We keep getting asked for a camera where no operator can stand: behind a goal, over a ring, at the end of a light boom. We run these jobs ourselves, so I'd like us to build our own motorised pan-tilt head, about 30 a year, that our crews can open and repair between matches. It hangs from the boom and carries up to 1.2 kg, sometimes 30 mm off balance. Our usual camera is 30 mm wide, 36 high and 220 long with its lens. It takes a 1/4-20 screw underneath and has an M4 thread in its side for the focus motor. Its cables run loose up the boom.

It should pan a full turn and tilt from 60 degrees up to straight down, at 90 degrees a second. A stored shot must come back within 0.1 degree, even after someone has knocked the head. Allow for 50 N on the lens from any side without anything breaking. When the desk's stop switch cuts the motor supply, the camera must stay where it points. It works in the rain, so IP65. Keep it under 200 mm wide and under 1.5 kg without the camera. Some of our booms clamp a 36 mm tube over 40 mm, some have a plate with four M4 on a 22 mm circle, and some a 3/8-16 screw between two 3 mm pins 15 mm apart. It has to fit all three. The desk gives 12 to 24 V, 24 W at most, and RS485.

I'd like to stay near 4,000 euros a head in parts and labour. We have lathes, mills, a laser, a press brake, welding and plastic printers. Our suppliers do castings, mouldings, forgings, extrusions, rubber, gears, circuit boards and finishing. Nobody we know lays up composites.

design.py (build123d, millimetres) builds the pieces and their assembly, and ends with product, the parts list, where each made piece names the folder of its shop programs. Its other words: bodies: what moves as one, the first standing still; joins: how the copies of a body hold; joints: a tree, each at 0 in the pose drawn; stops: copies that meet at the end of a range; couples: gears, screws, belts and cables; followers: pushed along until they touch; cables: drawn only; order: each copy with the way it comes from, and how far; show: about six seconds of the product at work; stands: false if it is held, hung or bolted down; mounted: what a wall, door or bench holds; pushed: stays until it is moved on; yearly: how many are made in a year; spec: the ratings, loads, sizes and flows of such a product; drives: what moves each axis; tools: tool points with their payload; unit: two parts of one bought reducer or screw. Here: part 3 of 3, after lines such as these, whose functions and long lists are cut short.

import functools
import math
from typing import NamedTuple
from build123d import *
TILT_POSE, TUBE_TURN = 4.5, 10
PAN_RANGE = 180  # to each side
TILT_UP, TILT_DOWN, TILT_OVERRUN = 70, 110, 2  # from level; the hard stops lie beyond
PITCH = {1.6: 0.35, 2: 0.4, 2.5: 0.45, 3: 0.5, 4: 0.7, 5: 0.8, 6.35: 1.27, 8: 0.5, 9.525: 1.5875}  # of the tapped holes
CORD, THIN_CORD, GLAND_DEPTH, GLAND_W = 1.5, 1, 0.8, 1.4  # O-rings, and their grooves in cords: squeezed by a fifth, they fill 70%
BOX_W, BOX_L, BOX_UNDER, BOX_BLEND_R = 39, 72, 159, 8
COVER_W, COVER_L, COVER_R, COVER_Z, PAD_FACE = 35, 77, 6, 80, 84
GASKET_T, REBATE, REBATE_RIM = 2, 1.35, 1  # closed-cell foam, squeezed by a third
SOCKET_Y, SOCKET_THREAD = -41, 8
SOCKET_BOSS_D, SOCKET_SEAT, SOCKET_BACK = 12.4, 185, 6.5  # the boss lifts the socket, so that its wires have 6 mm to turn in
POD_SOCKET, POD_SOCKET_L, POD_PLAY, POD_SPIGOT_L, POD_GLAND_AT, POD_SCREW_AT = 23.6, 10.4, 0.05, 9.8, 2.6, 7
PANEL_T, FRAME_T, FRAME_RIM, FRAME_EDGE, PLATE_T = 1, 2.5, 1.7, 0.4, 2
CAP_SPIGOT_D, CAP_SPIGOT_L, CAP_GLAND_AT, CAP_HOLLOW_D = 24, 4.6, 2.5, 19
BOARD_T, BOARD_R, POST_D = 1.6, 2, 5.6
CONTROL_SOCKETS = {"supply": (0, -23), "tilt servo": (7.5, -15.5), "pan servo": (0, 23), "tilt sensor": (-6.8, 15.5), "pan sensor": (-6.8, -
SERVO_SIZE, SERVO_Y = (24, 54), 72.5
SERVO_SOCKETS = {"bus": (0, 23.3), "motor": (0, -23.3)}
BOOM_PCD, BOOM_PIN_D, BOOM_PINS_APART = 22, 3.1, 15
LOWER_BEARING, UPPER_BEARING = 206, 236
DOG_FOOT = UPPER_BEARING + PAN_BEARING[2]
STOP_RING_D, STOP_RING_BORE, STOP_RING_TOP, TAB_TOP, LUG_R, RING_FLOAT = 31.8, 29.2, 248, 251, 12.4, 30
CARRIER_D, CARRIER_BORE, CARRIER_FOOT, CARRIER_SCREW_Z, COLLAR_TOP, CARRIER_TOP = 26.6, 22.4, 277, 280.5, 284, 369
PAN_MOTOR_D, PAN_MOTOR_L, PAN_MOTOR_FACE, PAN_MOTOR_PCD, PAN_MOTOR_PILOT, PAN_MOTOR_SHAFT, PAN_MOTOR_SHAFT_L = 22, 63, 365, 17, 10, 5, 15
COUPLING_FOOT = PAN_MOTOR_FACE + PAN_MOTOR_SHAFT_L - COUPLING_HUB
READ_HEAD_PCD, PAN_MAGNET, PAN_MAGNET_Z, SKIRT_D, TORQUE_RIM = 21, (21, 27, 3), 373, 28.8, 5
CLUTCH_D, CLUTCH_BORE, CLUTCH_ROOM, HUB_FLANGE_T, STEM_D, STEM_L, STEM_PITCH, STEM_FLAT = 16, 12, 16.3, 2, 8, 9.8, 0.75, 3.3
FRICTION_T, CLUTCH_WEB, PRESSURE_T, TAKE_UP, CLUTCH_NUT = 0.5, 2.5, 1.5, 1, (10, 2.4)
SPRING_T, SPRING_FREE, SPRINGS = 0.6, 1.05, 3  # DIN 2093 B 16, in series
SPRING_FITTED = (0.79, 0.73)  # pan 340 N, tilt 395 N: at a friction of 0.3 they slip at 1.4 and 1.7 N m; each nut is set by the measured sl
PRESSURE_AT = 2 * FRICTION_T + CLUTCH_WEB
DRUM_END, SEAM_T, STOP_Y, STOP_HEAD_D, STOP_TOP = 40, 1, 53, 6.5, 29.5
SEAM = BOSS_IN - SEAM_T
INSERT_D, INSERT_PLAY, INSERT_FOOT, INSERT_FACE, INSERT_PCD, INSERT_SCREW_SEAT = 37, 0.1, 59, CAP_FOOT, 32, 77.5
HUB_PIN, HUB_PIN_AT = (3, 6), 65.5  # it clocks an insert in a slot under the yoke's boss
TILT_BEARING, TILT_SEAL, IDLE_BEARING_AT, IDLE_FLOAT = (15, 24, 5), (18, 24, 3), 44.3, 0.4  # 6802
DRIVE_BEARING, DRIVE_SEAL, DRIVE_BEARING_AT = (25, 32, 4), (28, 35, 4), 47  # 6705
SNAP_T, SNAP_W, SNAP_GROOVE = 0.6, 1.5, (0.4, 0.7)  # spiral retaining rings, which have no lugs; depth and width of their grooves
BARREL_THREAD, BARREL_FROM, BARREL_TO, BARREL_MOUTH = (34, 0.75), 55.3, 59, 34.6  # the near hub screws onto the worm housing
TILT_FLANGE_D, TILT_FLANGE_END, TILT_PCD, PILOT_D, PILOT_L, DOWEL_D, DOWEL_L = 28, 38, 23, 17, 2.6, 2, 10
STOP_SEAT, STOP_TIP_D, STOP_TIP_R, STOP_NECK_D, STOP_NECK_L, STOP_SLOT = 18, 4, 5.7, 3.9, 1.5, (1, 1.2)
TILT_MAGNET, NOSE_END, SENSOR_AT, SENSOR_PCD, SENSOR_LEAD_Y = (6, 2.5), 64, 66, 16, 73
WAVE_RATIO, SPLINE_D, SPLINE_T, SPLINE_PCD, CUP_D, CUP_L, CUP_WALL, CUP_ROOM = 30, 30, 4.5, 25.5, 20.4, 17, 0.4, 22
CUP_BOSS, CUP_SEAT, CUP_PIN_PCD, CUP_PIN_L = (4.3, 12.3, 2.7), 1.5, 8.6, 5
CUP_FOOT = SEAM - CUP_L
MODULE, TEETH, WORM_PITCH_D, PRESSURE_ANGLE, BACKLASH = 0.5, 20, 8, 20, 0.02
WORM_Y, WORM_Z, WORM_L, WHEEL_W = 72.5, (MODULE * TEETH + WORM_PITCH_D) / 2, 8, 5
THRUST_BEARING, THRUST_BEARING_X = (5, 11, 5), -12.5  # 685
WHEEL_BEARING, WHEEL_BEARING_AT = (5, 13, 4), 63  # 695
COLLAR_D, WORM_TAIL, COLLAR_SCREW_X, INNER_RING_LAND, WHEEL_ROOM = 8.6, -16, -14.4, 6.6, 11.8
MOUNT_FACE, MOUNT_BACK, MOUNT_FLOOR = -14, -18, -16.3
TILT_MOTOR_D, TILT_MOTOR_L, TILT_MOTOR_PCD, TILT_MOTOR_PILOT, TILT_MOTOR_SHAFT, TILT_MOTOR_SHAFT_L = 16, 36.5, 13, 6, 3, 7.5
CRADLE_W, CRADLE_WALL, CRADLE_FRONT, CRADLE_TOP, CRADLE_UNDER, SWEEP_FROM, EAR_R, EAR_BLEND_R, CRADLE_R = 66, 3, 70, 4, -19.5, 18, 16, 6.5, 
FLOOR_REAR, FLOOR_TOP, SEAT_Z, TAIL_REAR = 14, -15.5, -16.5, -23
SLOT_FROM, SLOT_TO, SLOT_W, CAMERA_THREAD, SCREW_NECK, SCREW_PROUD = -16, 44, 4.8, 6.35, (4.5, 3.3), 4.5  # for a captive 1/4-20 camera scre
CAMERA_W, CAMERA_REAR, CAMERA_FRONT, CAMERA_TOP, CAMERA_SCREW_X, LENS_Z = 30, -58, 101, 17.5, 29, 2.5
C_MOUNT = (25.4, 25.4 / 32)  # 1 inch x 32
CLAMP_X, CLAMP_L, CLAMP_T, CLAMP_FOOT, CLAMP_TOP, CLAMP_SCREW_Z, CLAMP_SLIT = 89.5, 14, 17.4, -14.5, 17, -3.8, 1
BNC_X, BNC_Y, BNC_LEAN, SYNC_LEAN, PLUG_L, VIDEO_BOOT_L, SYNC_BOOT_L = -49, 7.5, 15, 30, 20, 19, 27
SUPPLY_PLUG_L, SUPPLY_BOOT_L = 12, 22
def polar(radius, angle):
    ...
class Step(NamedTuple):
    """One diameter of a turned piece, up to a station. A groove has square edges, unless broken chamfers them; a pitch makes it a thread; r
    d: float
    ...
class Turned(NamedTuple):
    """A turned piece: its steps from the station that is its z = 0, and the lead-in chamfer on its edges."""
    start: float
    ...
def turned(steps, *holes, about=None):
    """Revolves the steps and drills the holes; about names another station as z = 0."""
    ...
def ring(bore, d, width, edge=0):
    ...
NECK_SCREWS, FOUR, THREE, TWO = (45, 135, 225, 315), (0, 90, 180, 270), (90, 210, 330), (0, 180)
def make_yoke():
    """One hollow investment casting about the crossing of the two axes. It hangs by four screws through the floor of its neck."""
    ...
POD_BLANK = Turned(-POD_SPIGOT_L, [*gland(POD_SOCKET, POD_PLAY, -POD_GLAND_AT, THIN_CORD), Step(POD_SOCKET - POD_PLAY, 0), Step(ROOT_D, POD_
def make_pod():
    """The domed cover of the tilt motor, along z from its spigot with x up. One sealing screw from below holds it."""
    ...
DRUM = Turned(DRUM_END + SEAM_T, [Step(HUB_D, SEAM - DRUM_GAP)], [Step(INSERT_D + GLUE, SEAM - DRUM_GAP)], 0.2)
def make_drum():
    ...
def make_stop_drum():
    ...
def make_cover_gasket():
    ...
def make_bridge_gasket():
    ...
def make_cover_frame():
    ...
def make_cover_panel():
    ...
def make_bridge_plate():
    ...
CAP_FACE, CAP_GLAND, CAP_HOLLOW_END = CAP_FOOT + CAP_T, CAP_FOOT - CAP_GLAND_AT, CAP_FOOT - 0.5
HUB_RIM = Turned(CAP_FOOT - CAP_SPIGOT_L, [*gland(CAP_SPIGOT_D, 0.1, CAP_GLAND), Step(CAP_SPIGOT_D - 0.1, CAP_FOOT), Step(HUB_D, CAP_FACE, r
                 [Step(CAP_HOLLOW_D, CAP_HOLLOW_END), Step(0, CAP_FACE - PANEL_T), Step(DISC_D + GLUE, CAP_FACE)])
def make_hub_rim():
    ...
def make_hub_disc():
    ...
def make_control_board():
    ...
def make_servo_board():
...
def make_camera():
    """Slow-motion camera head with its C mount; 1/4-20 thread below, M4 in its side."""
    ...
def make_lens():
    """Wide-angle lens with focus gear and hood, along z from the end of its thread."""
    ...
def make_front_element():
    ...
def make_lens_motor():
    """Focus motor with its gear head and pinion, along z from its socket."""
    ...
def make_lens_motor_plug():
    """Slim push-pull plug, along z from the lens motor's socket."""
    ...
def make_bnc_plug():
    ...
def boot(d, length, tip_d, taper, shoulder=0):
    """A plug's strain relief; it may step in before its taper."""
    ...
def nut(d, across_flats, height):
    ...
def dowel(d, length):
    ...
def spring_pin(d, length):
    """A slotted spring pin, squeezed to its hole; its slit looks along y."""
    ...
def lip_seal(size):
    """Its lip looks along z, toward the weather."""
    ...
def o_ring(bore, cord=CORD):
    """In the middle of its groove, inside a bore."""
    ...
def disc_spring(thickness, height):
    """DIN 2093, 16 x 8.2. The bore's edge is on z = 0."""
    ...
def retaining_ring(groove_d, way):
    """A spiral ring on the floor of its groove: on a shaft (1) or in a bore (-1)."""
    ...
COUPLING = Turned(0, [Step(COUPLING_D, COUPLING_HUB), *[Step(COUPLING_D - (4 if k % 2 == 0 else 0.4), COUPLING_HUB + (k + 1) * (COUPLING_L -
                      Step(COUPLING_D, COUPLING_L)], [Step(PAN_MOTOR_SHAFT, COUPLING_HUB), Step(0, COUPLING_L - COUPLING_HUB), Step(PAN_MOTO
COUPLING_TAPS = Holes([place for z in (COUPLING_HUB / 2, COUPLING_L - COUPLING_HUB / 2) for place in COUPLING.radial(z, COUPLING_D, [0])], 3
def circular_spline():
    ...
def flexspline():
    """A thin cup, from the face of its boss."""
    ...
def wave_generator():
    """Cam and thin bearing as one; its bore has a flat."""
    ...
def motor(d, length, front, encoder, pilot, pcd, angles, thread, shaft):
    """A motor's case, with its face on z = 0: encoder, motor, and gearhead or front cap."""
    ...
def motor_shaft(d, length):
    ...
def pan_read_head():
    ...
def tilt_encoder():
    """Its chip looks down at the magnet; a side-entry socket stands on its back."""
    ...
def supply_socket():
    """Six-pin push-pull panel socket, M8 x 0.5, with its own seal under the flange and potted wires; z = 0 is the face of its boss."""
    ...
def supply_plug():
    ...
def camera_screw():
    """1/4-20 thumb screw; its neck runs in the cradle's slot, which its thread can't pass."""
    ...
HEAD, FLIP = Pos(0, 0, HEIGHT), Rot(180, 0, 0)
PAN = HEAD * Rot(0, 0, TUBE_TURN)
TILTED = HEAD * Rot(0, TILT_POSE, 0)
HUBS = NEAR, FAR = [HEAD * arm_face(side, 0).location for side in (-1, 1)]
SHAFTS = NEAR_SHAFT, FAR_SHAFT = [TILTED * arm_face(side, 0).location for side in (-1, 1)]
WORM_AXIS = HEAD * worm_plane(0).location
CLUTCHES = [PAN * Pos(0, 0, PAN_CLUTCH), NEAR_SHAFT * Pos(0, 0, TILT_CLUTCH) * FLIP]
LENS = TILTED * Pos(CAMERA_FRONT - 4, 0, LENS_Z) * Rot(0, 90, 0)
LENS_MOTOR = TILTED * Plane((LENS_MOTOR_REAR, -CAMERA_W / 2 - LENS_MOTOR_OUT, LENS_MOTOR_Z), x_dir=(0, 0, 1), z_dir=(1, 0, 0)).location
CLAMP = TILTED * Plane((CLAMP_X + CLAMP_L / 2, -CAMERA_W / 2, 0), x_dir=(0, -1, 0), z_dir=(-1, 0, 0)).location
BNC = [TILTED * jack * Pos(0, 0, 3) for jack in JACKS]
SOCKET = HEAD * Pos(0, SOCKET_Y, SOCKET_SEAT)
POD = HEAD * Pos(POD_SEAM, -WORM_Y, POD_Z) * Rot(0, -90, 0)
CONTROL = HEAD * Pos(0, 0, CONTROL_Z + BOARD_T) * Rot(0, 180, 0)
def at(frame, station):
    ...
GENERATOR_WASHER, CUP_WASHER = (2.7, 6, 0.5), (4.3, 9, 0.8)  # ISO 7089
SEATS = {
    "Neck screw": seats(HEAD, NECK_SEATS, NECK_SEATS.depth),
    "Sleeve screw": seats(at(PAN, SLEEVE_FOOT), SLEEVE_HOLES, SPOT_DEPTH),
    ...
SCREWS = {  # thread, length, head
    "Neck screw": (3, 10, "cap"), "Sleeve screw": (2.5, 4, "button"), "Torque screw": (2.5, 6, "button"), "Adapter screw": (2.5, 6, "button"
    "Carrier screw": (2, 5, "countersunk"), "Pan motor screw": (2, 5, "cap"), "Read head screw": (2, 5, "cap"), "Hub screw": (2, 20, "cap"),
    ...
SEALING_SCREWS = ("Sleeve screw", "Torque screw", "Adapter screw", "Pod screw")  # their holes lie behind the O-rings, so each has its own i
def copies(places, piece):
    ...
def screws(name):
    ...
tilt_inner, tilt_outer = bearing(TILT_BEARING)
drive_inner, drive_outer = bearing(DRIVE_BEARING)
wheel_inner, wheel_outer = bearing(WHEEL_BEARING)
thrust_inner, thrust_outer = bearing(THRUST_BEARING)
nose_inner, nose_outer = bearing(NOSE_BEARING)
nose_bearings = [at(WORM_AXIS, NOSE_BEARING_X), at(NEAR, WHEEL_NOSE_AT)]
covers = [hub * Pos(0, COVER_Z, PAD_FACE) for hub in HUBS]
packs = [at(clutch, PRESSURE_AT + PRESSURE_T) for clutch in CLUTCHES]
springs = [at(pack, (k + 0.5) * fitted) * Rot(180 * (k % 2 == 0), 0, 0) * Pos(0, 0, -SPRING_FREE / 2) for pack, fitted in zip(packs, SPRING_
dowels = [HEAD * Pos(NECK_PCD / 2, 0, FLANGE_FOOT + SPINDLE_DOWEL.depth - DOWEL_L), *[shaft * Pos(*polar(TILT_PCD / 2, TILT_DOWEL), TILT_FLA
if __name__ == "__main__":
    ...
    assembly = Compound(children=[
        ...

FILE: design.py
        at(PAN, DOG_FOOT) * make_stop_ring(),  # Stop ring-1
        at(PAN, DOG_FOOT) * make_dog_sleeve(),  # Dog sleeve-1
        at(PAN, COLLAR_TOP) * make_locknut(),  # Locknut-1
        at(PAN, CARRIER_FOOT) * make_motor_carrier(),  # Motor carrier-1
        at(PAN, PAN_MOTOR_FACE) * motor(PAN_MOTOR_D, PAN_MOTOR_L, 23, (16, 6), PAN_MOTOR_PILOT, PAN_MOTOR_PCD, THREE, 2, PAN_MOTOR_SHAFT),  # Pan gearmotor-1
        at(PAN, PAN_MOTOR_FACE) * motor_shaft(PAN_MOTOR_SHAFT, PAN_MOTOR_SHAFT_L),  # Pan gearmotor shaft-1
        at(PAN, CARRIER_TOP) * pan_read_head(),  # Pan encoder-1
        at(PAN, PAN_MAGNET_Z) * ring(*PAN_MAGNET, 0.3),  # Pan magnet-1
        at(PAN, COUPLING_FOOT) * turned(COUPLING, COUPLING_TAPS),  # Coupling-1
        at(PAN, CLUTCH_HUB.start) * make_clutch_hub(),  # Clutch hub-1
        at(PAN, PAN_MAGNET_Z) * make_torque_plate(),  # Torque plate-1
        *copies([at(clutch, z) for clutch in CLUTCHES for z in (0, FRICTION_T + CLUTCH_WEB)], make_friction_washer()),  # Friction washer
        *copies([at(clutch, PRESSURE_AT) for clutch in CLUTCHES], make_pressure_washer()),  # Pressure washer
        *copies(springs, disc_spring(SPRING_T, SPRING_FREE)),  # Disc spring
        *copies([at(pack, SPRINGS * fitted) for pack, fitted in zip(packs, SPRING_FITTED)], nut(STEM_D, *CLUTCH_NUT)),  # Clutch nut
        at(HEAD, NECK_RING.start) * make_neck_ring(),  # Neck ring-1
        *copies(dowels, dowel(DOWEL_D, DOWEL_L)),  # Dowel
        HEAD * make_yoke(),  # Yoke-1
        SOCKET * supply_socket(),  # Supply socket-1
        at(SOCKET, 2) * supply_plug(),  # Supply plug-1
        at(SOCKET, 2 + SUPPLY_PLUG_L) * boot(12.4, SUPPLY_BOOT_L, 7, 10, 1.6),  # Supply boot-1
        CONTROL * make_control_board(),  # Control board-1
        at(HEAD, BOX_UNDER + REBATE - GASKET_T) * make_bridge_gasket(),  # Bridge gasket-1
        at(HEAD, BOX_UNDER - PLATE_T) * make_bridge_plate(),  # Bridge plate-1
        *copies([hub * Pos(0, COVER_Z, SERVO_Y) for hub in HUBS], make_servo_board()),  # Servo board
        *copies([at(cover, -REBATE) for cover in covers], make_cover_gasket()),  # Cover gasket
        *copies(covers, make_cover_frame()),  # Cover frame
        *copies([at(cover, FRAME_T - PANEL_T) for cover in covers], make_cover_panel()),  # Cover panel
        at(NEAR, WORM_HOUSING.start) * make_worm_housing(),  # Worm housing-1
        at(FAR, INSERT_FOOT) * make_idle_insert(),  # Idle insert-1
        *copies([hub * Pos(0, -HUB_PIN_FOOT, HUB_PIN_AT) * Rot(90, 0, 0) for hub in HUBS], dowel(*HUB_PIN)),  # Hub pin
        at(NEAR, DRUM_END) * make_drive_bearing_housing(),  # Drive bearing housing-1
        at(FAR, DRUM_END) * make_idle_bearing_housing(),  # Idle bearing housing-1
        at(NEAR, DRUM.start) * make_drum(),  # Drum-1
        at(FAR, DRUM.start) * make_stop_drum(),  # Stop drum-1
        at(NEAR, DRIVE_BEARING_AT) * drive_outer,  # Drive bearing outer-1
        at(NEAR, DRIVE_BEARING_AT) * drive_inner,  # Drive bearing inner-1
        at(FAR, IDLE_BEARING_AT) * tilt_outer,  # Tilt bearing outer-1
        at(FAR, IDLE_BEARING_AT) * tilt_inner,  # Tilt bearing inner-1
        at(NEAR, DRUM_END + 0.4 + DRIVE_SEAL[2]) * FLIP * lip_seal(DRIVE_SEAL),  # Drive seal-1
        at(FAR, DRUM_END + 0.1 + TILT_SEAL[2]) * FLIP * lip_seal(TILT_SEAL),  # Tilt seal-1
        at(NEAR, SEAM_GLAND_AT) * o_ring(BARREL_MOUTH, THIN_CORD),  # Barrel O-ring-1
        at(FAR, SEAM - GLAND_DEPTH * CORD / 2) * Torus((BORE + CORD) / 2, CORD / 2),  # Seam O-ring-1
        at(NEAR_SHAFT, DRIVE_SHAFT.start) * make_drive_shaft(),  # Drive shaft-1
        at(FAR_SHAFT, IDLE_SHAFT.start) * make_idle_shaft(),  # Idle shaft-1
        at(NEAR_SHAFT, DRIVE_BEARING_END) * retaining_ring(DRIVE_BEARING[0] - 2 * SNAP_GROOVE[0], 1),  # Circlip-1
        at(FAR, IDLE_SNAP_AT + SNAP_GROOVE[1] - SNAP_T) * retaining_ring(BORE + 2 * SNAP_GROOVE[0], -1),  # Bore circlip-1
        at(CLUTCHES[1], TILT_HUB.start) * make_tilt_clutch_hub(),  # Tilt clutch hub-1
        at(CLUTCHES[1], TILT_HUB_GLAND) * o_ring(CUP_ROOM, THIN_CORD),  # Clutch O-ring-1
        *copies([NEAR_SHAFT * Pos(0, side * CUP_PIN_PCD / 2, CUP_FOOT - CUP_PINS.depth) for side in (-1, 1)], spring_pin(DOWEL_D, CUP_PIN_L)),  # Flexspline pin
        at(NEAR_SHAFT, CUP_FOOT) * flexspline(),  # Flexspline-1
        at(NEAR_SHAFT, CUP_FOOT + CUP_BOSS[2]) * ring(*CUP_WASHER),  # Flexspline washer-1
        at(NEAR, SEAM - SPLINE_T) * circular_spline(),  # Circular spline-1
        at(NEAR, GENERATOR_AT) * wave_generator(),  # Wave generator-1
        at(NEAR, GENERATOR_AT - GENERATOR_WASHER[2]) * ring(*GENERATOR_WASHER),  # Generator washer-1
        at(NEAR, WHEEL_BEARING_AT) * wheel_outer,  # Wheel bearing outer-1
        at(NEAR, WHEEL_BEARING_AT) * wheel_inner,  # Wheel bearing inner-1

        at(NEAR, WHEEL_BLANK.start) * make_worm_wheel(),  # Worm wheel-1
        at(WORM_AXIS, WORM_TAIL) * make_worm(),  # Worm-1
        at(WORM_AXIS, WORM_TAIL) * make_worm_collar(),  # Worm collar-1
        at(WORM_AXIS, THRUST_BEARING_X) * thrust_outer,  # Thrust bearing outer-1
        at(WORM_AXIS, THRUST_BEARING_X) * thrust_inner,  # Thrust bearing inner-1
        *copies(nose_bearings, nose_outer),  # Nose bearing outer
        *copies(nose_bearings, nose_inner),  # Nose bearing inner
        at(WORM_AXIS, MOUNT_BACK) * make_motor_mount(),  # Motor mount-1
        at(WORM_AXIS, MOUNT_BACK) * motor(TILT_MOTOR_D, TILT_MOTOR_L, 3, (12, 2.5), TILT_MOTOR_PILOT, TILT_MOTOR_PCD, TWO, 1.6, TILT_MOTOR_SHAFT),  # Tilt motor-1
        at(WORM_AXIS, MOUNT_BACK) * Rot(0, 0, 90) * motor_shaft(TILT_MOTOR_SHAFT, TILT_MOTOR_SHAFT_L),  # Tilt motor shaft-1
        at(POD, POD_BLANK.start) * make_pod(),  # Pod-1
        at(POD, -POD_GLAND_AT) * o_ring(POD_SOCKET, THIN_CORD),  # Pod O-ring-1
        HEAD * Pos(0, STOP_Y, STOP_TIP_R) * make_stop_screw(),  # Stop screw-1
        HEAD * Pos(0, STOP_Y, STOP_SEAT - STOP_NECK_L / 2) * o_ring(STOP_GLAND.d, THIN_CORD),  # Stop O-ring-1
        at(FAR_SHAFT, NOSE_END - TILT_MAGNET[1]) * turned(Turned(0, [Step(*TILT_MAGNET)], edge=0.2)),  # Tilt magnet-1
        at(FAR, SENSOR_AT) * tilt_encoder(),  # Tilt encoder-1
        HEAD * Pos(0, SENSOR_LEAD_Y, CAP_SPIGOT_D / 2) * ring(3, SENSOR_LEAD_HOLE.d + 0.3, 6, 0.3),  # Grommet-1
        *copies([at(hub, CAP_GLAND) for hub in HUBS], o_ring(CAP_SPIGOT_D)),  # Cap O-ring
        *copies([at(hub, HUB_RIM.start) for hub in HUBS], make_hub_rim()),  # Hub rim
        *copies([at(hub, CAP_FACE - PANEL_T) for hub in HUBS], make_hub_disc()),  # Hub disc
        TILTED * make_cradle(),  # Cradle-1
        *copies([at(shaft, PILOT_BUSH.start) for shaft in SHAFTS], make_pilot_bush()),  # Pilot bush
        TILTED * Pos(CAMERA_SCREW_X, 0, CRADLE_UNDER) * FLIP * camera_screw(),  # Camera screw-1
        TILTED * make_camera(),  # Camera-1
        LENS * make_lens(),  # Lens-1
        at(LENS, 59) * make_front_element(),  # Front element-1
        LENS_MOTOR * make_lens_motor(),  # Lens motor-1
        at(LENS_MOTOR, 6) * FLIP * make_lens_motor_plug(),  # Lens motor plug-1
        CLAMP * make_clamp_block(),  # Clamp block-1
        *copies(BNC, make_bnc_plug()),  # Video plug
        *copies([at(plug, PLUG_L) for plug in BNC[:2]], boot(9.4, VIDEO_BOOT_L, 6.4, 13)),  # Video boot
        at(BNC[2], PLUG_L) * boot(10, SYNC_BOOT_L, 6.4, 20),  # Sync boot-1
        *screws("Neck screw"),  # Neck screw
        *screws("Sleeve screw"),  # Sleeve screw
        *screws("Torque screw"),  # Torque screw
        *screws("Adapter screw"),  # Adapter screw
        *screws("Carrier screw"),  # Carrier screw
        *screws("Pan motor screw"),  # Pan motor screw
        *screws("Read head screw"),  # Read head screw
        *screws("Hub screw"),  # Hub screw
        *screws("Tilt motor screw"),  # Tilt motor screw
        *screws("Mount screw"),  # Mount screw
        *screws("Spline screw"),  # Spline screw
        *screws("Generator screw"),  # Generator screw
        *screws("Flexspline screw"),  # Flexspline screw
        *screws("Encoder screw"),  # Encoder screw
        *screws("Cap screw"),  # Cap screw
        *screws("Cover screw"),  # Cover screw
        *screws("Plate screw"),  # Plate screw
        *screws("Board screw"),  # Board screw
        *screws("Flange screw"),  # Flange screw
        *screws("Clamp screw"),  # Clamp screw
        *screws("Locknut set screw"),  # Locknut set screw
        *screws("Coupling screw"),  # Coupling screw
        *screws("Collar set screw"),  # Collar set screw
        *screws("Pod screw"),  # Pod screw
    ])


# ---------------------------------------------------------------- product

def point(frame, x=0, y=0, z=0):
    return [round(v, 2) for v in (frame * Pos(x, y, z)).position]


def way(frame, x=0, y=0, z=0):
    return [round(v, 4) for v in (frame * Pos(x, y, z)).position - frame.position]


def every(name, first=1, last=None):
    return [f"{name}-{k}" for k in range(first, (last or len(SEATS[name])) + 1)]


def put(names, direction=None, travel=0, **more):
    return {"put": [names] if isinstance(names, str) else names, **({"from": list(direction), "travel": travel} if direction else {}), **more}


def drive_in(name, beyond=4):
    """Order steps for screws, each along its own axis; those that point one way go in together."""
    steps = {}
    for copy, seat in zip(every(name), SEATS[name]):
        steps.setdefault(tuple(way(seat, z=1)), []).append(copy)
    return [put(names, direction, SCREWS[name][1] + beyond) for direction, names in steps.items()]


def thread(male, d, pitch, start, end):
    return {"male": male, "d": d, "pitch": pitch, "from": list(start), "to": list(end)}


def threads_of(steps):
    """The threads among a turned piece's steps."""
    return [thread(male, round(step.d), step.pitch, (0, 0, (side[k - 1].to if k else steps.start) - steps.start), (0, 0, step.to - steps.start))
            for male, side in ((True, steps.outside), (False, steps.inside)) for k, step in enumerate(side) if step.pitch]


def tapped(*groups):
    return [thread(False, h.d, PITCH[h.d], mouth, Vector(mouth) + Vector(along) * h.depth) for h in groups for mouth, along in h.places]


def face_threads(d, pcd, angles):
    return [thread(False, d, PITCH[d], (*polar(pcd / 2, a), 0), (*polar(pcd / 2, a), -4)) for a in angles]


def made(name, material, finish, **more):
    return {name: {"folder": name.lower().replace(" ", "_"), "material": material, "finish": finish, **more}}


def bought(name, sold_as, finish, material, **more):
    return {name: {"bought": sold_as, "finish": finish, "material": material, **more}}


def cable(d, finish, first_way, last_way, **on_body):
    """A smooth cable through places from the crossing of the axes, listed by the body that carries them."""
    bodies, places = zip(*[(body, Vector(place)) for body, places in on_body.items() for place in places])
    ways = [Vector(first_way), *[(b - a).normalized() + (c - b).normalized() for a, b, c in zip(places, places[1:], places[2:])], Vector(last_way)]
    return {"d": d, "finish": finish, "through": [[body, point(HEAD, *place), [round(v, 3) for v in direction.normalized()]] for body, place, direction in zip(bodies, places, ways)]}


def lead(d, apart, first_way, last_way, *places):
    """A lead inside the yoke: its two power cores and its signal cores, side by side."""
    return [cable(d, f"{colour} rubber", first_way, last_way, yoke=[Vector(place) + Vector(apart) * k for place in places]) for k, colour in ((-1, "red"), (0, "black"), (1, "grey"))]


def outlet(frame, x=0, y=0, z=0):
    return tuple((HEAD.inverse() * frame * Pos(x, y, z)).position)


def control_plug(name):
    return outlet(CONTROL, *CONTROL_SOCKETS[name], BOARD_T + 4)


def bend(name, heading, turn, radius=4.6):
    """Places on a lead that leaves a plug of the control board downward, and bends toward a heading."""
    arc = [(radius - out, drop) for out, drop in (polar(radius, angle) for angle in range(0, turn + 1, 45))]
    return [Vector(control_plug(name)) + Vector(heading) * out - Vector(0, 0, drop) for out, drop in arc]


def servo_plug(hub, name):
    x, y = SERVO_SOCKETS[name]
    return outlet(hub, x, COVER_Z + y + math.copysign(2.7, y), SERVO_Y + BOARD_T + 2)


ALUMINIUM, HARD_ALUMINIUM, STAINLESS, LAMINATE = "aluminium 6061-T6", "aluminium 7075-T6", "stainless steel 303", "phenolic laminate"
LACQUER, BRIGHT, STEEL, BLACK, GREY, VIOLET = "#141416 paint", "aluminium", "stainless steel", "#101010 anodised aluminium", "#3a3a3c anodised aluminium", "#5a2d91 rubber"
PAN_MOTOR = "coreless servo gearmotor 22 mm, 12 V 14 W, 24 mNm/A, with encoder and backlash-free 100:1 strain wave gearhead size 5, rated 0.6 N m, peak 1.4 N m"
TILT_MOTOR = "coreless servo motor 16 mm, 12 V 8 W, 8.6 mNm/A, 13200 rpm, with encoder"
REDUCER = f"strain wave reducer, component set size 8, {WAVE_RATIO}:1, rated 0.9 N m, peak 1.8 N m"
PAYLOAD = "miniature slow-motion camera with C-mount lens and video leads"
FOCUS = "focus motor with lead"
TRUNK_FOOT = -10
O_RINGS = {"O-ring": "30x1.5", "Tube O-ring": "30x1.5", "Neck O-ring": "30x1.5", "Seam O-ring": "24x1.5", "Cap O-ring": "21x1.5",
           "Barrel O-ring": "32x1", "Pod O-ring": "21.5x1", "Clutch O-ring": "20x1", "Stop O-ring": "3.5x1"}  # NBR 70
STANDARDS = {"cap": "ISO4762", "button": "ISO7380", "countersunk": "ISO10642", "set": "ISO4026"}
X, Y, Z, NX, NY, NZ = (1, 0, 0), (0, 1, 0), (0, 0, 1), (-1, 0, 0), (0, -1, 0), (0, 0, -1)
CLUTCH_PACKS = [[f"Friction washer-{2 * k}", f"Pressure washer-{k}", *every("Disc spring", SPRINGS * (k - 1) + 1, SPRINGS * k), f"Clutch nut-{k}"] for k in (1, 2)]
PAYLOAD_PARTS = ["Camera-1", "Lens-1", "Front element-1", *every("Video plug", last=3), *every("Video boot", last=2), "Sync boot-1"]


def rings(name, k=1):
    return [f"{name} inner-{k}", f"{name} outer-{k}"]


product = {
    "name": "Miniature remote pan-tilt camera head",
    "yearly": 30,
    "pieces": {
        **made("Yoke", "aluminium A356", LACQUER), **made("Pod", ALUMINIUM, LACQUER), **made("Drum", "PA12", LACQUER), **made("Stop drum", "PA12", LACQUER),
        **made("Boom adapter", ALUMINIUM, BRIGHT), **made("Pan tube", ALUMINIUM, "polished aluminium"), **made("Pan sleeve", ALUMINIUM, "#6b5c6b anodised aluminium"),
        **made("Neck ring", ALUMINIUM, BRIGHT), **made("Pan spindle", HARD_ALUMINIUM, GREY, threads=threads_of(SPINDLE) + tapped(SPINDLE_TAPS)), **made("Bearing spacer", ALUMINIUM, BRIGHT),
        **made("Dog sleeve", HARD_ALUMINIUM, BRIGHT), **made("Locknut", ALUMINIUM, BRIGHT, threads=threads_of(LOCKNUT) + tapped(LOCKNUT_SET)),
        **made("Stop ring", "brass C360", "brass"), **made("Motor carrier", ALUMINIUM, BRIGHT),
        **made("Clutch hub", STAINLESS, STEEL, threads=threads_of(CLUTCH_HUB)), **made("Torque plate", ALUMINIUM, GREY),
        **made("Tilt clutch hub", STAINLESS, STEEL, threads=threads_of(TILT_HUB) + tapped(CUP_TAP)),
        **made("Friction washer", LAMINATE, "#6a4a2a plastic"), **made("Pressure washer", "stainless steel 304", STEEL),
        **made("Worm housing", ALUMINIUM, BRIGHT, threads=threads_of(WORM_HOUSING) + tapped(SPLINE_TAPS, MOUNT_TAPS, insert_holes(WORM_HOUSING)[0])), **made("Idle insert", ALUMINIUM, BRIGHT),
        **made("Drive bearing housing", ALUMINIUM, BRIGHT, threads=threads_of(DRIVE_HOUSING)), **made("Idle bearing housing", ALUMINIUM, BRIGHT, threads=tapped(STOP_TAP, HOUSING_TAPS)),
        **made("Drive shaft", HARD_ALUMINIUM, GREY), **made("Idle shaft", HARD_ALUMINIUM, GREY),
        **made("Stop screw", "stainless steel 420", STEEL, threads=threads_of(STOP_SCREW)),
        **made("Worm", "case-hardening steel 16MnCr5", "steel"), **made("Worm wheel", "phosphor bronze", "bronze"), **made("Worm collar", STAINLESS, STEEL), **made("Motor mount", ALUMINIUM, BRIGHT),
        **made("Cradle", ALUMINIUM, BLACK, threads=tapped(SCREW_ENTRY)), **made("Pilot bush", ALUMINIUM, BLACK), **made("Clamp block", ALUMINIUM, BLACK),
        **made("Hub rim", ALUMINIUM, BRIGHT), **made("Hub disc", LAMINATE, "#1c1e26 plastic"),
        **made("Cover frame", ALUMINIUM, BRIGHT), **made("Cover panel", LAMINATE, "#1c1c1e plastic"), **made("Cover gasket", "foam", "black rubber"),
        **made("Bridge plate", "aluminium 5052-H32", "polished aluminium"), **made("Bridge gasket", "foam", "black rubber"),
        **made("Control board", "FR4", "green plastic"), **made("Servo board", "FR4", "green plastic"),
        **bought("Pan gearmotor", PAN_MOTOR, STEEL, "steel", grams=102, threads=face_threads(2, PAN_MOTOR_PCD, THREE)), **bought("Pan gearmotor shaft", PAN_MOTOR, STEEL, "steel", grams=2.7),
        **bought("Tilt motor", TILT_MOTOR, STEEL, "steel", grams=36, threads=face_threads(1.6, TILT_MOTOR_PCD, TWO)), **bought("Tilt motor shaft", TILT_MOTOR, STEEL, "steel", grams=0.6),
        **bought("Circular spline", REDUCER, "steel", "steel", grams=12), **bought("Flexspline", REDUCER, "steel", "steel", grams=4), **bought("Wave generator", REDUCER, "steel", "steel", grams=10),
        **bought("Coupling", "metal bellows coupling 19 x 26, bores 5, backlash-free, 1.5 N m, 0.15 mm sideways, 0.5 mm endways", STEEL, "aluminium", grams=12, threads=tapped(COUPLING_TAPS)),
        **bought("Pan encoder", "through-hole magnetic angle encoder, 14 bit, SPI, 3.3 V", "green plastic", "FR4", grams=2),
        **bought("Pan magnet", "ring magnet 27 x 21 x 3, magnetised across", "nickel", "steel", grams=5),
        **bought("Tilt encoder", "magnetic angle encoder module AS5048A, 14 bit, SPI, 3.3 V", "green plastic", "FR4", grams=2),
        "Tilt magnet": {"bought": "MAGNET 6x2.5"},  # magnetised across its diameter
        "Dowel": {"bought": f"ISO2338 {DOWEL_D}x{DOWEL_L}"}, "Hub pin": {"bought": f"ISO2338 {HUB_PIN[0]}x{HUB_PIN[1]}", "finish": STEEL},
        **bought("Flexspline pin", f"slotted spring pin ISO 8752 {DOWEL_D}x{CUP_PIN_L}", "blackened steel", "spring steel", grams=0.08),
        "Generator washer": {"bought": "ISO7089 M2.5"}, "Flexspline washer": {"bought": "ISO7089 M4"}, **bought("Key", "parallel key DIN 6885 A 3x3x10", "steel", "steel", grams=0.7),
        **bought("Clutch nut", "thin nut M8x0.75, 10 across flats, 2.4 high", STEEL, "stainless steel", grams=0.7, threads=[thread(False, STEM_D, STEM_PITCH, (0, 0, 0), (0, 0, CLUTCH_NUT[1]))]),
        **{name: {"bought": f"ORING {size}"} for name, size in O_RINGS.items()},
        **{f"{name} bearing {side}": {"bought": f"BEARING {number}"} for name, number in (("Pan", 6804), ("Tilt", 6802), ("Wheel", 695), ("Thrust", 685), ("Nose", 683)) for side in ("inner", "outer")},
        **bought("Drive bearing inner", "ball bearing 6705 2RS, 25x32x4", "steel", "steel", grams=3), **bought("Drive bearing outer", "ball bearing 6705 2RS, 25x32x4", "steel", "steel", grams=4),
        **bought("Drive seal", "shaft lip seal G 28x35x4", "black rubber", "rubber NBR", grams=3),
        **bought("Pan seal", "shaft lip seal G 24x32x4", "black rubber", "rubber NBR", grams=3), **bought("Tilt seal", "shaft lip seal G 18x24x3", "black rubber", "rubber NBR", grams=1.5),
        **bought("Grommet", "split cable grommet 8 x 3 x 6", "black rubber", "rubber EPDM", grams=0.3),
        **bought("Disc spring", "disc spring DIN 2093 B 16 x 8.2 x 0.6, free height 1.05", "blackened steel", "spring steel", grams=0.7, flexible=True),
        **bought("Circlip", "spiral retaining ring for a 25 shaft, 0.6 thick", STEEL, "stainless spring steel 301", grams=0.6, flexible=True),
        **bought("Bore circlip", "spiral retaining ring for a 24 bore, 0.6 thick", STEEL, "stainless spring steel 301", grams=0.5, flexible=True),
        **bought("Supply socket", "push-pull panel socket with flange seal and potted wires, 6 pins, 2 A, IP67", "nickel", "brass", grams=4, threads=[thread(True, SOCKET_THREAD, PITCH[SOCKET_THREAD], (0, 0, 0), (0, 0, -5))]),
        **bought("Supply plug", "push-pull cable plug, 6 pins, 2 A, IP67", "nickel", "brass", grams=9), **bought("Supply boot", "push-pull cable plug, 6 pins, 2 A, IP67", "black plastic", "TPE", grams=2),
        **bought("Camera screw", "captive camera thumb screw 1/4-20", BLACK, "aluminium", grams=6,
                 threads=[thread(True, CAMERA_THREAD, PITCH[CAMERA_THREAD], (0, 0, -SCREW_NECK[1]), (0, 0, CRADLE_UNDER - SEAT_Z - SCREW_PROUD))]),
        **bought("Camera", PAYLOAD, BLACK, "aluminium", grams=260, threads=[thread(False, CAMERA_THREAD, PITCH[CAMERA_THREAD], (CAMERA_SCREW_X, 0, SEAT_Z), (CAMERA_SCREW_X, 0, SEAT_Z + 7)),
                                                                             thread(False, 4, 0.7, (CLAMP_X, -CAMERA_W / 2, CLAMP_SCREW_Z), (CLAMP_X, 9 - CAMERA_W / 2, CLAMP_SCREW_Z)),
                                                                             thread(False, *C_MOUNT, (CAMERA_FRONT, 0, LENS_Z), (CAMERA_FRONT - 6, 0, LENS_Z))]),
        **bought("Lens", PAYLOAD, BLACK, "aluminium", grams=70, threads=[thread(True, *C_MOUNT, (0, 0, 0), (0, 0, 4))]), **bought("Front element", PAYLOAD, "clear", "glass", grams=4),
        **bought("Video plug", PAYLOAD, "nickel", "brass", grams=10), **bought("Video boot", PAYLOAD, "black plastic", "TPE", grams=1),
        **bought("Sync boot", PAYLOAD, "black plastic", "TPE", grams=1.5),
        **bought("Lens motor", FOCUS, BLACK, "aluminium", grams=45), **bought("Lens motor plug", FOCUS, "nickel", "brass", grams=5),
        **{name: {"bought": f"{STANDARDS[head]} M{d}x{length}", "finish": STEEL} for name, (d, length, head) in SCREWS.items() if name not in SEALING_SCREWS},
        **{name: {"bought": f"self-sealing button head screw M{d}x{length}, NBR O-ring under the head", "finish": STEEL, "material": "stainless steel", "grams": 0.3,
                  "threads": [thread(True, d, PITCH[d], (0, 0, 0), (0, 0, -length))]} for name, (d, length, _) in SCREWS.items() if name in SEALING_SCREWS},
    },
    # The clutches slip only under a knock, so what they grip counts as one body with their stems
    "bodies": {
        "frame": ["Boom adapter-1", "O-ring-1", "Pan tube-1", "Tube O-ring-1", "Pan sleeve-1", "Pan seal-1", "Pan bearing outer-1", "Pan bearing outer-2", "Pan gearmotor shaft-1", "Coupling-1", "Clutch hub-1",
                  "Torque plate-1", "Pan magnet-1", "Friction washer-1", *CLUTCH_PACKS[0], *every("Coupling screw"), *every("Sleeve screw"), *every("Torque screw"), *every("Adapter screw")],
        "stop ring": ["Stop ring-1"],
        "yoke": ["Yoke-1", "Neck ring-1", "Dowel-1", "Pan spindle-1", "Key-1", "Neck O-ring-1", "Pan bearing inner-1", "Pan bearing inner-2", "Bearing spacer-1", "Dog sleeve-1", "Locknut-1",
                 "Motor carrier-1", "Pan gearmotor-1", "Pan encoder-1", "Supply socket-1", "Supply plug-1", "Supply boot-1", "Control board-1", "Bridge gasket-1", "Bridge plate-1",
                 "Worm housing-1", "Drive bearing housing-1", "Drum-1", "Drive bearing outer-1", "Drive seal-1", "Barrel O-ring-1", "Circular spline-1", "Wheel bearing outer-1",
                 "Idle insert-1", "Idle bearing housing-1", "Stop drum-1", "Tilt bearing outer-1", "Bore circlip-1", "Tilt seal-1", "Seam O-ring-1", "Stop screw-1", "Stop O-ring-1", "Tilt encoder-1", "Grommet-1",
                 "Thrust bearing outer-1", "Motor mount-1", "Tilt motor-1", "Pod-1", "Pod O-ring-1",
                 *[copy for name in ("Servo board", "Cover gasket", "Cover frame", "Cover panel", "Nose bearing outer", "Hub pin", "Cap O-ring", "Hub rim", "Hub disc") for copy in every(name, last=2)],
                 *[copy for name in ("Neck screw", "Carrier screw", "Pan motor screw", "Read head screw", "Hub screw", "Tilt motor screw", "Mount screw", "Spline screw", "Encoder screw",
                                     "Cap screw", "Cover screw", "Plate screw", "Board screw", "Locknut set screw", "Pod screw") for copy in every(name)]],
        "worm": ["Worm-1", "Worm collar-1", "Collar set screw-1", "Thrust bearing inner-1", "Nose bearing inner-1", "Tilt motor shaft-1"],
        "wheel": ["Worm wheel-1", "Wheel bearing inner-1", "Nose bearing inner-2", "Wave generator-1", "Generator washer-1", "Generator screw-1"],
        "cradle": ["Cradle-1", "Drive shaft-1", "Drive bearing inner-1", "Circlip-1", "Tilt clutch hub-1", "Clutch O-ring-1", "Friction washer-3", *CLUTCH_PACKS[1],
                   "Flexspline-1", "Flexspline pin-1", "Flexspline pin-2", "Flexspline washer-1", "Flexspline screw-1", "Idle shaft-1", "Tilt bearing inner-1", "Tilt magnet-1",
                   "Pilot bush-1", "Pilot bush-2", "Dowel-2", "Dowel-3", *every("Flange screw"), "Camera screw-1", *PAYLOAD_PARTS, "Lens motor-1", "Lens motor plug-1", "Clamp block-1", "Clamp screw-1"],
    },
    "joins": [
        # Each hub insert is also pinned against turning, and caught between its seam ring and its cap.
        *[join for k, insert in ((1, "Worm housing-1"), (2, "Idle insert-1")) for join in ([insert, "Yoke-1", "glue"], [f"Hub pin-{k}", insert, "press"])], ["Neck ring-1", "Pan spindle-1", "glue"],
        ["Drum-1", "Drive bearing housing-1", "glue"], ["Stop drum-1", "Idle bearing housing-1", "glue"], ["Pan magnet-1", "Torque plate-1", "glue"], ["Tilt magnet-1", "Idle shaft-1", "glue"],
        *[[f"{panel}-{k}", f"{frame}-{k}", "glue"] for panel, frame in (("Cover panel", "Cover frame"), ("Hub disc", "Hub rim")) for k in (1, 2)],
        *[[copy, "Pan sleeve-1", "press"] for copy in ("Pan seal-1", "Pan bearing outer-1", "Pan bearing outer-2")],
        ["Drive seal-1", "Drive bearing housing-1", "press"], ["Drive bearing inner-1", "Drive shaft-1", "press"], ["Wheel bearing outer-1", "Worm housing-1", "press"],
        ["Tilt seal-1", "Idle bearing housing-1", "press"], ["Tilt bearing inner-1", "Idle shaft-1", "press"],
        ["Nose bearing inner-1", "Worm-1", "glue"], ["Nose bearing inner-2", "Worm wheel-1", "glue"], ["Worm collar-1", "Worm-1", "glue"], ["Thrust bearing outer-1", "Worm housing-1", "glue"],  # retaining compound
        ["Wheel bearing outer-1", "Worm housing-1", "glue"],  # its light press is locked with retaining compound, which holds the wave generator against its pull into the cup
        ["Pilot bush-1", "Drive shaft-1", "glue"], ["Pilot bush-2", "Idle shaft-1", "glue"],
        ["Dowel-1", "Pan spindle-1", "press"], ["Dowel-2", "Drive shaft-1", "press"], ["Dowel-3", "Idle shaft-1", "press"], *[[pin, "Tilt clutch hub-1", "press"] for pin in every("Flexspline pin", last=2)],
        # Boots and glass come fitted; the video plugs lock by their bayonets, and the supply plug by its push-pull latch
        *[[sleeve, plug, "press"] for sleeve, plug in zip(["Video boot-1", "Video boot-2", "Sync boot-1", "Supply boot-1"], [*every("Video plug", last=3), "Supply plug-1"])],
        *[[plug, "Camera-1", "press"] for plug in every("Video plug", last=3)], ["Supply plug-1", "Supply socket-1", "press"],
        ["Front element-1", "Lens-1", "glue"], ["Grommet-1", "Idle insert-1", "press"], ["Circlip-1", "Drive shaft-1", "snap"], ["Bore circlip-1", "Idle bearing housing-1", "snap"], ["Lens motor-1", "Clamp block-1", "clamp"],
    ],
    "joints": [
        {"name": "pan", "type": "hinge", "on": "frame", "moves": "yoke", "at": point(HEAD, z=LOWER_BEARING), "axis": Z, "range": [-PAN_RANGE, PAN_RANGE]},
        {"name": "stop ring", "type": "hinge", "on": "frame", "moves": "stop ring", "at": point(HEAD, z=DOG_FOOT), "axis": Z, "range": [-RING_FLOAT, RING_FLOAT]},
        {"name": "tilt", "type": "hinge", "on": "yoke", "moves": "cradle", "at": point(HEAD), "axis": Y, "range": [-TILT_UP - TILT_POSE, TILT_DOWN - TILT_POSE]},
        {"name": "wheel", "type": "hinge", "on": "yoke", "moves": "wheel", "at": point(NEAR, z=WORM_Y), "axis": Y},
        {"name": "worm", "type": "hinge", "on": "yoke", "moves": "worm", "at": point(WORM_AXIS), "axis": X},
    ],
    # The pan's hard stops lie 7 degrees beyond its range, at the ends of the ring's float; the tilt's stop screw meets its arc's ends 2 degrees beyond.
    "stops": [{"joint": "stop ring", "at": end, "between": ["Stop ring-1", "Pan tube-1"]} for end in (-RING_FLOAT, RING_FLOAT)],
    "couples": [{"follows": "wheel", "drive": "tilt", "ratio": -WAVE_RATIO, "between": ["Wave generator-1", "Flexspline-1"], "unit": True},
                {"follows": "worm", "drive": "wheel", "ratio": -TEETH, "between": ["Worm-1", "Worm wheel-1"]}],
    "followers": [{"joint": "stop ring", "between": ["Stop ring-1", "Dog sleeve-1"], "pushed": True}],
    # Pan: 100:1 at 65%; 105 degrees a second is 1750 rpm, the rated torque takes 0.32 A and the peak 0.64 A.
    # Tilt: worm 20:1 at 42%, then 30:1 at 62% to 74%; 10500 rpm, 0.45 A and 0.75 A. The worm's play and end float come to 0.04 degrees at the camera.
    "drives": [
        {"joint": "pan", "by": ["Pan gearmotor shaft-1", "Pan gearmotor-1"], "rated": 0.5, "peak": 1.0, "speed": 105},
        {"joint": "tilt", "by": ["Tilt motor-1", "Tilt motor shaft-1"], "rated": 0.6, "peak": 1.2, "speed": 105},
    ],
    "tools": [{"on": "Cradle-1", "at": point(TILTED, CAMERA_SCREW_X), "payload_kg": 1.2}],
    # Supply, from the desk through the shoulder socket (6 pins, 2 A each) and the supply lead to the control board's J1:
    #   motor rail   12 to 24 V, 1.6 A with both drives at their peaks, fused; the desk's stop switch opens this wire, so both drives stop
    #   logic rail   12 to 24 V, 0.05 A, fused; the step-down converter makes 3.3 V, 0.2 A from it
    #   RS485 A and B carry the commands; a TVS array at J1 clamps both to ground
    # Tilt: control board J2, near bus lead, near servo board (DRV8871, limited to 0.82 A and by its duty to 12 V), lead to the motor and its encoder.
    # Pan: control board J3, far bus lead, far servo board (the same, but limited to 0.7 A), lead through the spindle to the gearmotor and its encoder.
    # Absolute encoders, 3.3 V SPI: tilt to J4 through the far arm, pan to J5 down the carrier's channel and the spindle.
    # There are no brakes: the worm and the drag of the strain wave gears hold the camera. The pan motor turns with the yoke, so only the supply cable and the camera's own cables cross a joint.
    # They are tied to the boom above the tube, with a loop of slack for half a turn each way
    "cables": [
        cable(5, "black rubber", Z, (0.2, 0.4, 1), yoke=[outlet(SOCKET, z=2 + SUPPLY_PLUG_L + SUPPLY_BOOT_L), (4, -34, 238)], frame=[(19, -21, 265), (27, -7, 290), (29, 6, 315), (29, 15, 333), (27, 32, 385)]),
        *lead(1.5, (1.6, 0, 0), NZ, Z, outlet(SOCKET, z=-SOCKET_BACK), (0, -39.8, 174.8), (0, -36.6, 172.4), (0, -33.4, 170.1), *bend("supply", NY, 180)[::-1]),
        *lead(1, (1.1, 0, 0), NZ, NZ, control_plug("tilt servo"), (-7.5, -20, 161.8), (-7.5, -27, 163.5), (-8, -31.5, 171), (-9.5, -38, 175.5), (-9, -57, 176), (-5, -69, 171), (0, -73, 150), servo_plug(NEAR, "bus")),
        *lead(1, (1.1, 0, 0), NZ, NZ, *bend("pan servo", Y, 180), (0, 33.5, 172), (0, 40, 176), (0, 57, 176), (0, 69, 171), (0, 73, 150), servo_plug(FAR, "bus")),
        *lead(0.8, (-0.8, 0, 0.3), NZ, NX, servo_plug(NEAR, "motor"), (-4, -75, 38), (-9.5, -73.8, 23), (-15, -72.8, 18.7), (-19.2, -74, 18.3), (-20.2, -77.5, 16.9), (-20.8, -80.6, 13.2), (-25, -81.4, 8), (-36, -81.4, 7.5),
              (MOUNT_BACK - TILT_MOTOR_L + 4, -80.8, WORM_Z - 1)),
        *lead(1, (1.1, 0, 0), NZ, Z, (0, 0, PAN_MOTOR_FACE - PAN_MOTOR_L), (-2, 2, 240), (-2, 3, 188), (-3, 14, 176.5), (-4, 30, 176), (-5, 57, 176), (-5, 68, 171), (-4, 70.3, 150),
              (-3, 70.2, 100), (-3, 70.2, 60), (-3.5, 70.2, 51), (-8.5, 71.5, 42), (-7.5, 73, 37), (-2.5, 75, 36.5), (0, 76, 42), servo_plug(FAR, "motor")),
        cable(1.6, "blue rubber", Z, Z, yoke=[(0, 70, 0.5), (0, SENSOR_LEAD_Y, 11), (0, SENSOR_LEAD_Y, 20), (3, 70.2, 50), (3, 70.2, 100), (4, 70.3, 150), (5, 68, 171), (5, 57, 176), (6, 41, 176),
                                              (6.5, 34, 173), (6.8, 31, 166.5), (6.8, 26.5, 162), *bend("tilt sensor", Y, 90, 5)[::-1]]),
        cable(1.4, "blue rubber", NZ, Z, yoke=[(2.1, -11.9, CARRIER_TOP), (2.1, -11.9, 335), (2.1, -11.9, 308), (1.8, -10.3, 301.5), (1.1, -6.2, 298), (0.7, -3.3, 291), (2, -3, 225), (2, -3, 190), (7, -7, 179), (13.5, -12.5, 175.5), (15.6, -15, 171),
                                               *bend("pan sensor", X, 180, 4.4)[::-1]]),

        # The camera's own cables: three coaxial leads hang in loops and join a trunk behind the far drum; its supply and the focus motor's lead are thinner.
        cable(4, VIOLET, way(BNC[0], z=1), Z, cradle=[outlet(BNC[0], z=PLUG_L + VIDEO_BOOT_L), (-38, -7.5, 75), (-55, -7, 78), (-86, -4, 52), (-101, -2, 5), (-100, -2, -39), (-81, 7, -59)],
              yoke=[(-62, 19, -62), (-43, 33, -56), (-29, 45, -40), (-26, 49, TRUNK_FOOT)]),
        cable(4, VIOLET, way(BNC[1], z=1), Z, cradle=[outlet(BNC[1], z=PLUG_L + VIDEO_BOOT_L), (-38, 7.5, 76), (-55, 7, 80), (-88, 5, 55), (-104, 3, 5), (-103, 3, -39), (-84, 11, -59)],
              yoke=[(-65, 23, -62), (-46, 37, -56), (-32, 49, -40), (-29, 52, TRUNK_FOOT)]),
        cable(4, VIOLET, way(BNC[2], z=1), Z, cradle=[outlet(BNC[2], z=PLUG_L + SYNC_BOOT_L), (-95, -6, -71), (-120, -16, -84), (-158, -18, -95), (-188, -13, -95), (-197, -6, -82), (-175, 0, -68), (-133, 4, -61), (-100, 6, -58), (-81, 10, -64)],
              yoke=[(-62, 22, -67), (-41, 37, -60), (-27, 50, -42), (-25, 53, TRUNK_FOOT)]),
        cable(7.5, "black rubber", Z, (-0.1, -0.4, 1), yoke=[(-26.5, 51, TRUNK_FOOT), (-27, 50, 19), (-31, 42, 64), (-30, 39, 114), (-27, 33, 160), (-27, 21, 239)], frame=[(-32, 7, 306), (-39, -9, 346), (-43, -24, 385)]),
        cable(3.4, "black rubber", Y, Z, cradle=[outlet(TILTED, -30, CAMERA_W / 2, 10), (-28, 27, 20)], yoke=[(-29.5, 39.5, 42), (-31.5, 37, 64), (-29, 30, 112), (-29, 27, 160), (-27, 15, 239)], frame=[(-27, 12, 306), (-24, 14, 385)]),
        cable(3, "black rubber", way(LENS_MOTOR, z=-1), way(TILTED, x=1), cradle=[outlet(LENS_MOTOR, z=-25), (-4, -23, 13), (-21, -21, 25), (-40, -20, 39), (-64, -17, 39), (-78, -11, 20), outlet(TILTED, CAMERA_REAR, -8)]),
        # Tape binds the three loops, and the supply to the trunk; a sleeve covers the trunk's foot.
        cable(10.5, "black rubber", (1, 0.3, -0.8), (1, 0.6, -0.3), cradle=[(-94, 6, -55), (-79, 11, -61.5)]),
        cable(11.2, "black rubber", (-0.1, -0.15, 1), (-0.05, -0.15, 1), yoke=[(-29.3, 44.2, 42), (-31.2, 40.3, 64)]),
        cable(8.8, "black rubber", Z, (-0.1, -0.15, 1), yoke=[(-26.5, 51, TRUNK_FOOT), (-27, 50, 19), (-27.9, 48.3, 30)]),
        # Steel safety cords, each with an eye at one end and a screw link at the other. The lower one is noosed round the camera and the bed's tail, leaves beside the tilt axis, and is tied round the bridge.
        cable(3, STEEL, way(TILTED, z=1), NX,
              cradle=[outlet(TILTED, *place) for place in ((4, 17.5, 1), (3.7, 16.6, 19.1), (3, 0, 19.5), (2.5, -16.6, 19.1), (2, -17.3, -1), (1.5, -17, -21.3), (1, 0, -21.5), (0.5, 17, -21.3), (0, 18, 0))],
              yoke=[(-2, 24, 50), (-8, 40, 115), (-20.9, 46.6, 173), (-19.2, 47, 181.9), (0, 47.8, 183.1), (19.2, 48.6, 181.9), (19.2, 49.4, 170.1), (0, 50, 168.9), (-15, 50.4, 168.9)]),
        # The upper one is noosed round the bridge and tied to the boom, with 40 mm of slack for half a turn each way.
        cable(3, STEEL, NX, Z, yoke=[(15, 52, 183.1), (0, 52.4, 183.1), (-18.9, 52.8, 181.9), (-18.9, 53.4, 170.1), (0, 54, 168.9), (18.9, 54.6, 170.1), (20.2, 55, 178), (14, 50, 220)],
              frame=[(8, 42, 290), (6, 40, 385)]),
    ],
    "order": [
        put("Yoke-1"), put("Supply socket-1", Z, 12),
        *[step for k, insert, inward in ((1, "Worm housing-1", Y), (2, "Idle insert-1", NY))
          for step in ({"group": f"insert {k}", "steps": [put(insert), put(f"Hub pin-{k}", NZ, 8)]}, put(f"@insert {k}", inward, 30))],
        {"group": "tilt motor", "steps": [put(["Tilt motor-1", "Tilt motor shaft-1"]), put("Motor mount-1", X, 12), *drive_in("Tilt motor screw")]},
        {"group": "worm", "steps": [
            put("Worm-1"), put(rings("Nose bearing"), X, 5), put(rings("Thrust bearing"), NX, 12), put("Worm collar-1", NX, 6), put("@tilt motor", NX, 12), *drive_in("Collar set screw")]},
        {"group": "pod", "steps": [put("Pod-1"), put("Pod O-ring-1", X, 10)]},
        put("@worm", NX, 45), *drive_in("Mount screw"), put("@pod", NX, 40), *drive_in("Pod screw"),
        {"group": "wheel", "steps": [put("Worm wheel-1"), put(rings("Nose bearing", 2), NY, 5), put(rings("Wheel bearing"), Y, 12)]},
        put("@wheel", Y, 30, lead=WHEEL_LEAD, at=point(HEAD)), put("Wave generator-1", Y, 14), put("Generator washer-1", Y, 8), *drive_in("Generator screw"),
        put("Circular spline-1", Y, 14), *drive_in("Spline screw", 14), put("Barrel O-ring-1", Y, 12),
        {"group": "flexspline", "steps": [
            put("Tilt clutch hub-1"), put("Clutch O-ring-1", NY, 5), put("Flexspline-1", NY, 6), put(every("Flexspline pin", last=2), NY, 22), put("Flexspline washer-1", NY, 18),
            put("Flexspline screw-1", NY, 24), put("Friction washer-3", Y, 12)]},
        {"group": "drive hub", "steps": [
            put("Drive bearing housing-1"), put("Drum-1", NY, 25), put("Drive seal-1", Y, 6), put(rings("Drive bearing"), NY, 18), put("Drive shaft-1", Y, 18), put("Circlip-1", NY, 14),
            put("@flexspline", NY, 32), *[put(copy, Y, 10) for copy in CLUTCH_PACKS[1]]]},
        put("@drive hub", Y, 16),
        {"group": "idle shaft", "steps": [put("Idle shaft-1"), put("Tilt magnet-1", Y, 5)]},
        {"group": "stop", "steps": [put("Stop screw-1"), put("Stop O-ring-1", NZ, 14)]},
        {"group": "idle hub", "steps": [
            put("Idle bearing housing-1"), put("Stop drum-1", Y, 25), put(rings("Tilt bearing"), NY, 12), put("Bore circlip-1", NY, 6), put("Tilt seal-1", NY, 6), put("@idle shaft", NY, 30), put("@stop", Z, 20)]},
        put("Seam O-ring-1", NY, 8), put("@idle hub", NY, 10), *drive_in("Hub screw"), put("Tilt encoder-1", Y, 25), *drive_in("Encoder screw"), put("Grommet-1", path=[[0, 0, -9], [0, 20, 0]]),
        {"group": "spindle", "steps": [put("Pan spindle-1"), put("Dowel-1", NZ, 8), put("Key-1", way(PAN, x=1), 5), put("Neck ring-1", NZ, 12), put("Neck O-ring-1", NZ, 6)]},
        {"group": "pan motor", "steps": [
            put("Motor carrier-1"), put(["Pan gearmotor-1", "Pan gearmotor shaft-1"], NZ, 110), *drive_in("Pan motor screw"),
            put("Pan encoder-1", Z, 12), *drive_in("Read head screw"), put("Coupling-1", Z, 10), put("Clutch hub-1", Z, 10), *drive_in("Coupling screw")]},
        {"group": "torque plate", "steps": [put("Torque plate-1"), put("Pan magnet-1", NZ, 5)]},
        {"group": "tube", "steps": [put("Pan tube-1"), put("Tube O-ring-1", NZ, 28)]},
        {"group": "adapter", "steps": [put("Boom adapter-1"), put("O-ring-1", NZ, 6)]},
        {"group": "pan unit", "steps": [
            put("Pan sleeve-1"), put(rings("Pan bearing", 1), NZ, 15), put("Pan seal-1", NZ, 6), put("@spindle", NZ, 95), put("Bearing spacer-1", Z, 85), put(rings("Pan bearing", 2), Z, 60),
            put("Stop ring-1", Z, 55), put("Dog sleeve-1", Z, 55), put("Locknut-1", Z, 12), *drive_in("Locknut set screw"), put("@pan motor", Z, 20), *drive_in("Carrier screw"),
            put("Friction washer-1", Z, 16), put("@tube", Z, 170), *drive_in("Sleeve screw"),
            put("@torque plate", Z, 55), *drive_in("Torque screw"), *[put(copy, Z, 30) for copy in CLUTCH_PACKS[0]], put("@adapter", Z, 15), *drive_in("Adapter screw")]},
        put("@pan unit", Z, 15), *drive_in("Neck screw"),
        put("Control board-1", NZ, 20), put("Servo board-1", NY, 15), put("Servo board-2", Y, 15), *drive_in("Board screw"),
        put("Bridge gasket-1", NZ, 5), put("Bridge plate-1", NZ, 5), *drive_in("Plate screw"),
        *[{"group": f"cap {k}", "steps": [put(f"Hub rim-{k}"), put(f"Hub disc-{k}", outward, 6), put(f"Cap O-ring-{k}", inward, 6)]} for k, outward, inward in ((1, NY, Y), (2, Y, NY))],
        *[put(name, outward, 8) for k, outward in ((1, NY), (2, Y)) for name in (f"Cover gasket-{k}", f"Cover frame-{k}", f"Cover panel-{k}", f"@cap {k}")],
        *drive_in("Cover screw"), *drive_in("Cap screw"),
        put("Cradle-1", way(TILTED, x=1), 40), put(["Pilot bush-1", "Dowel-2"], Y, 12), put(["Pilot bush-2", "Dowel-3"], NY, 12), *drive_in("Flange screw"),
        {"group": "focus drive", "steps": [put(["Lens motor-1", "Lens motor plug-1"]), put("Clamp block-1", way(TILTED, x=-1), 90)]},
        {"group": "camera", "steps": [put(PAYLOAD_PARTS), put("@focus drive", NY, 20), *drive_in("Clamp screw")]},
        put("Camera screw-1", path=[way(TILTED, x=SLOT_FROM - CAMERA_SCREW_X), way(TILTED, z=-10)]), put("@camera", way(TILTED, z=1), 40), put(["Supply plug-1", "Supply boot-1"], Z, 12),
    ],
    "show": [
        {"move": {"pan": -75, "tilt": 20}, "seconds": 1.3}, {"move": {"pan": 10, "tilt": -45}, "seconds": 1.5},
        {"move": {"pan": 80, "tilt": 50}, "seconds": 1.7}, {"move": {"pan": 0, "tilt": 0}, "seconds": 1.5},
    ],
    "stands": False,
    "mounted": ["Boom adapter-1"],
    "spec": {
        "grams": 1100 + 420,
        "volts": 24, "watts": 24, "ip": 65,
        "mates": [["Boom adapter-1", "3/8-16"], ["Boom adapter-1", f"PCD {BOOM_PCD}"]],
    },
}
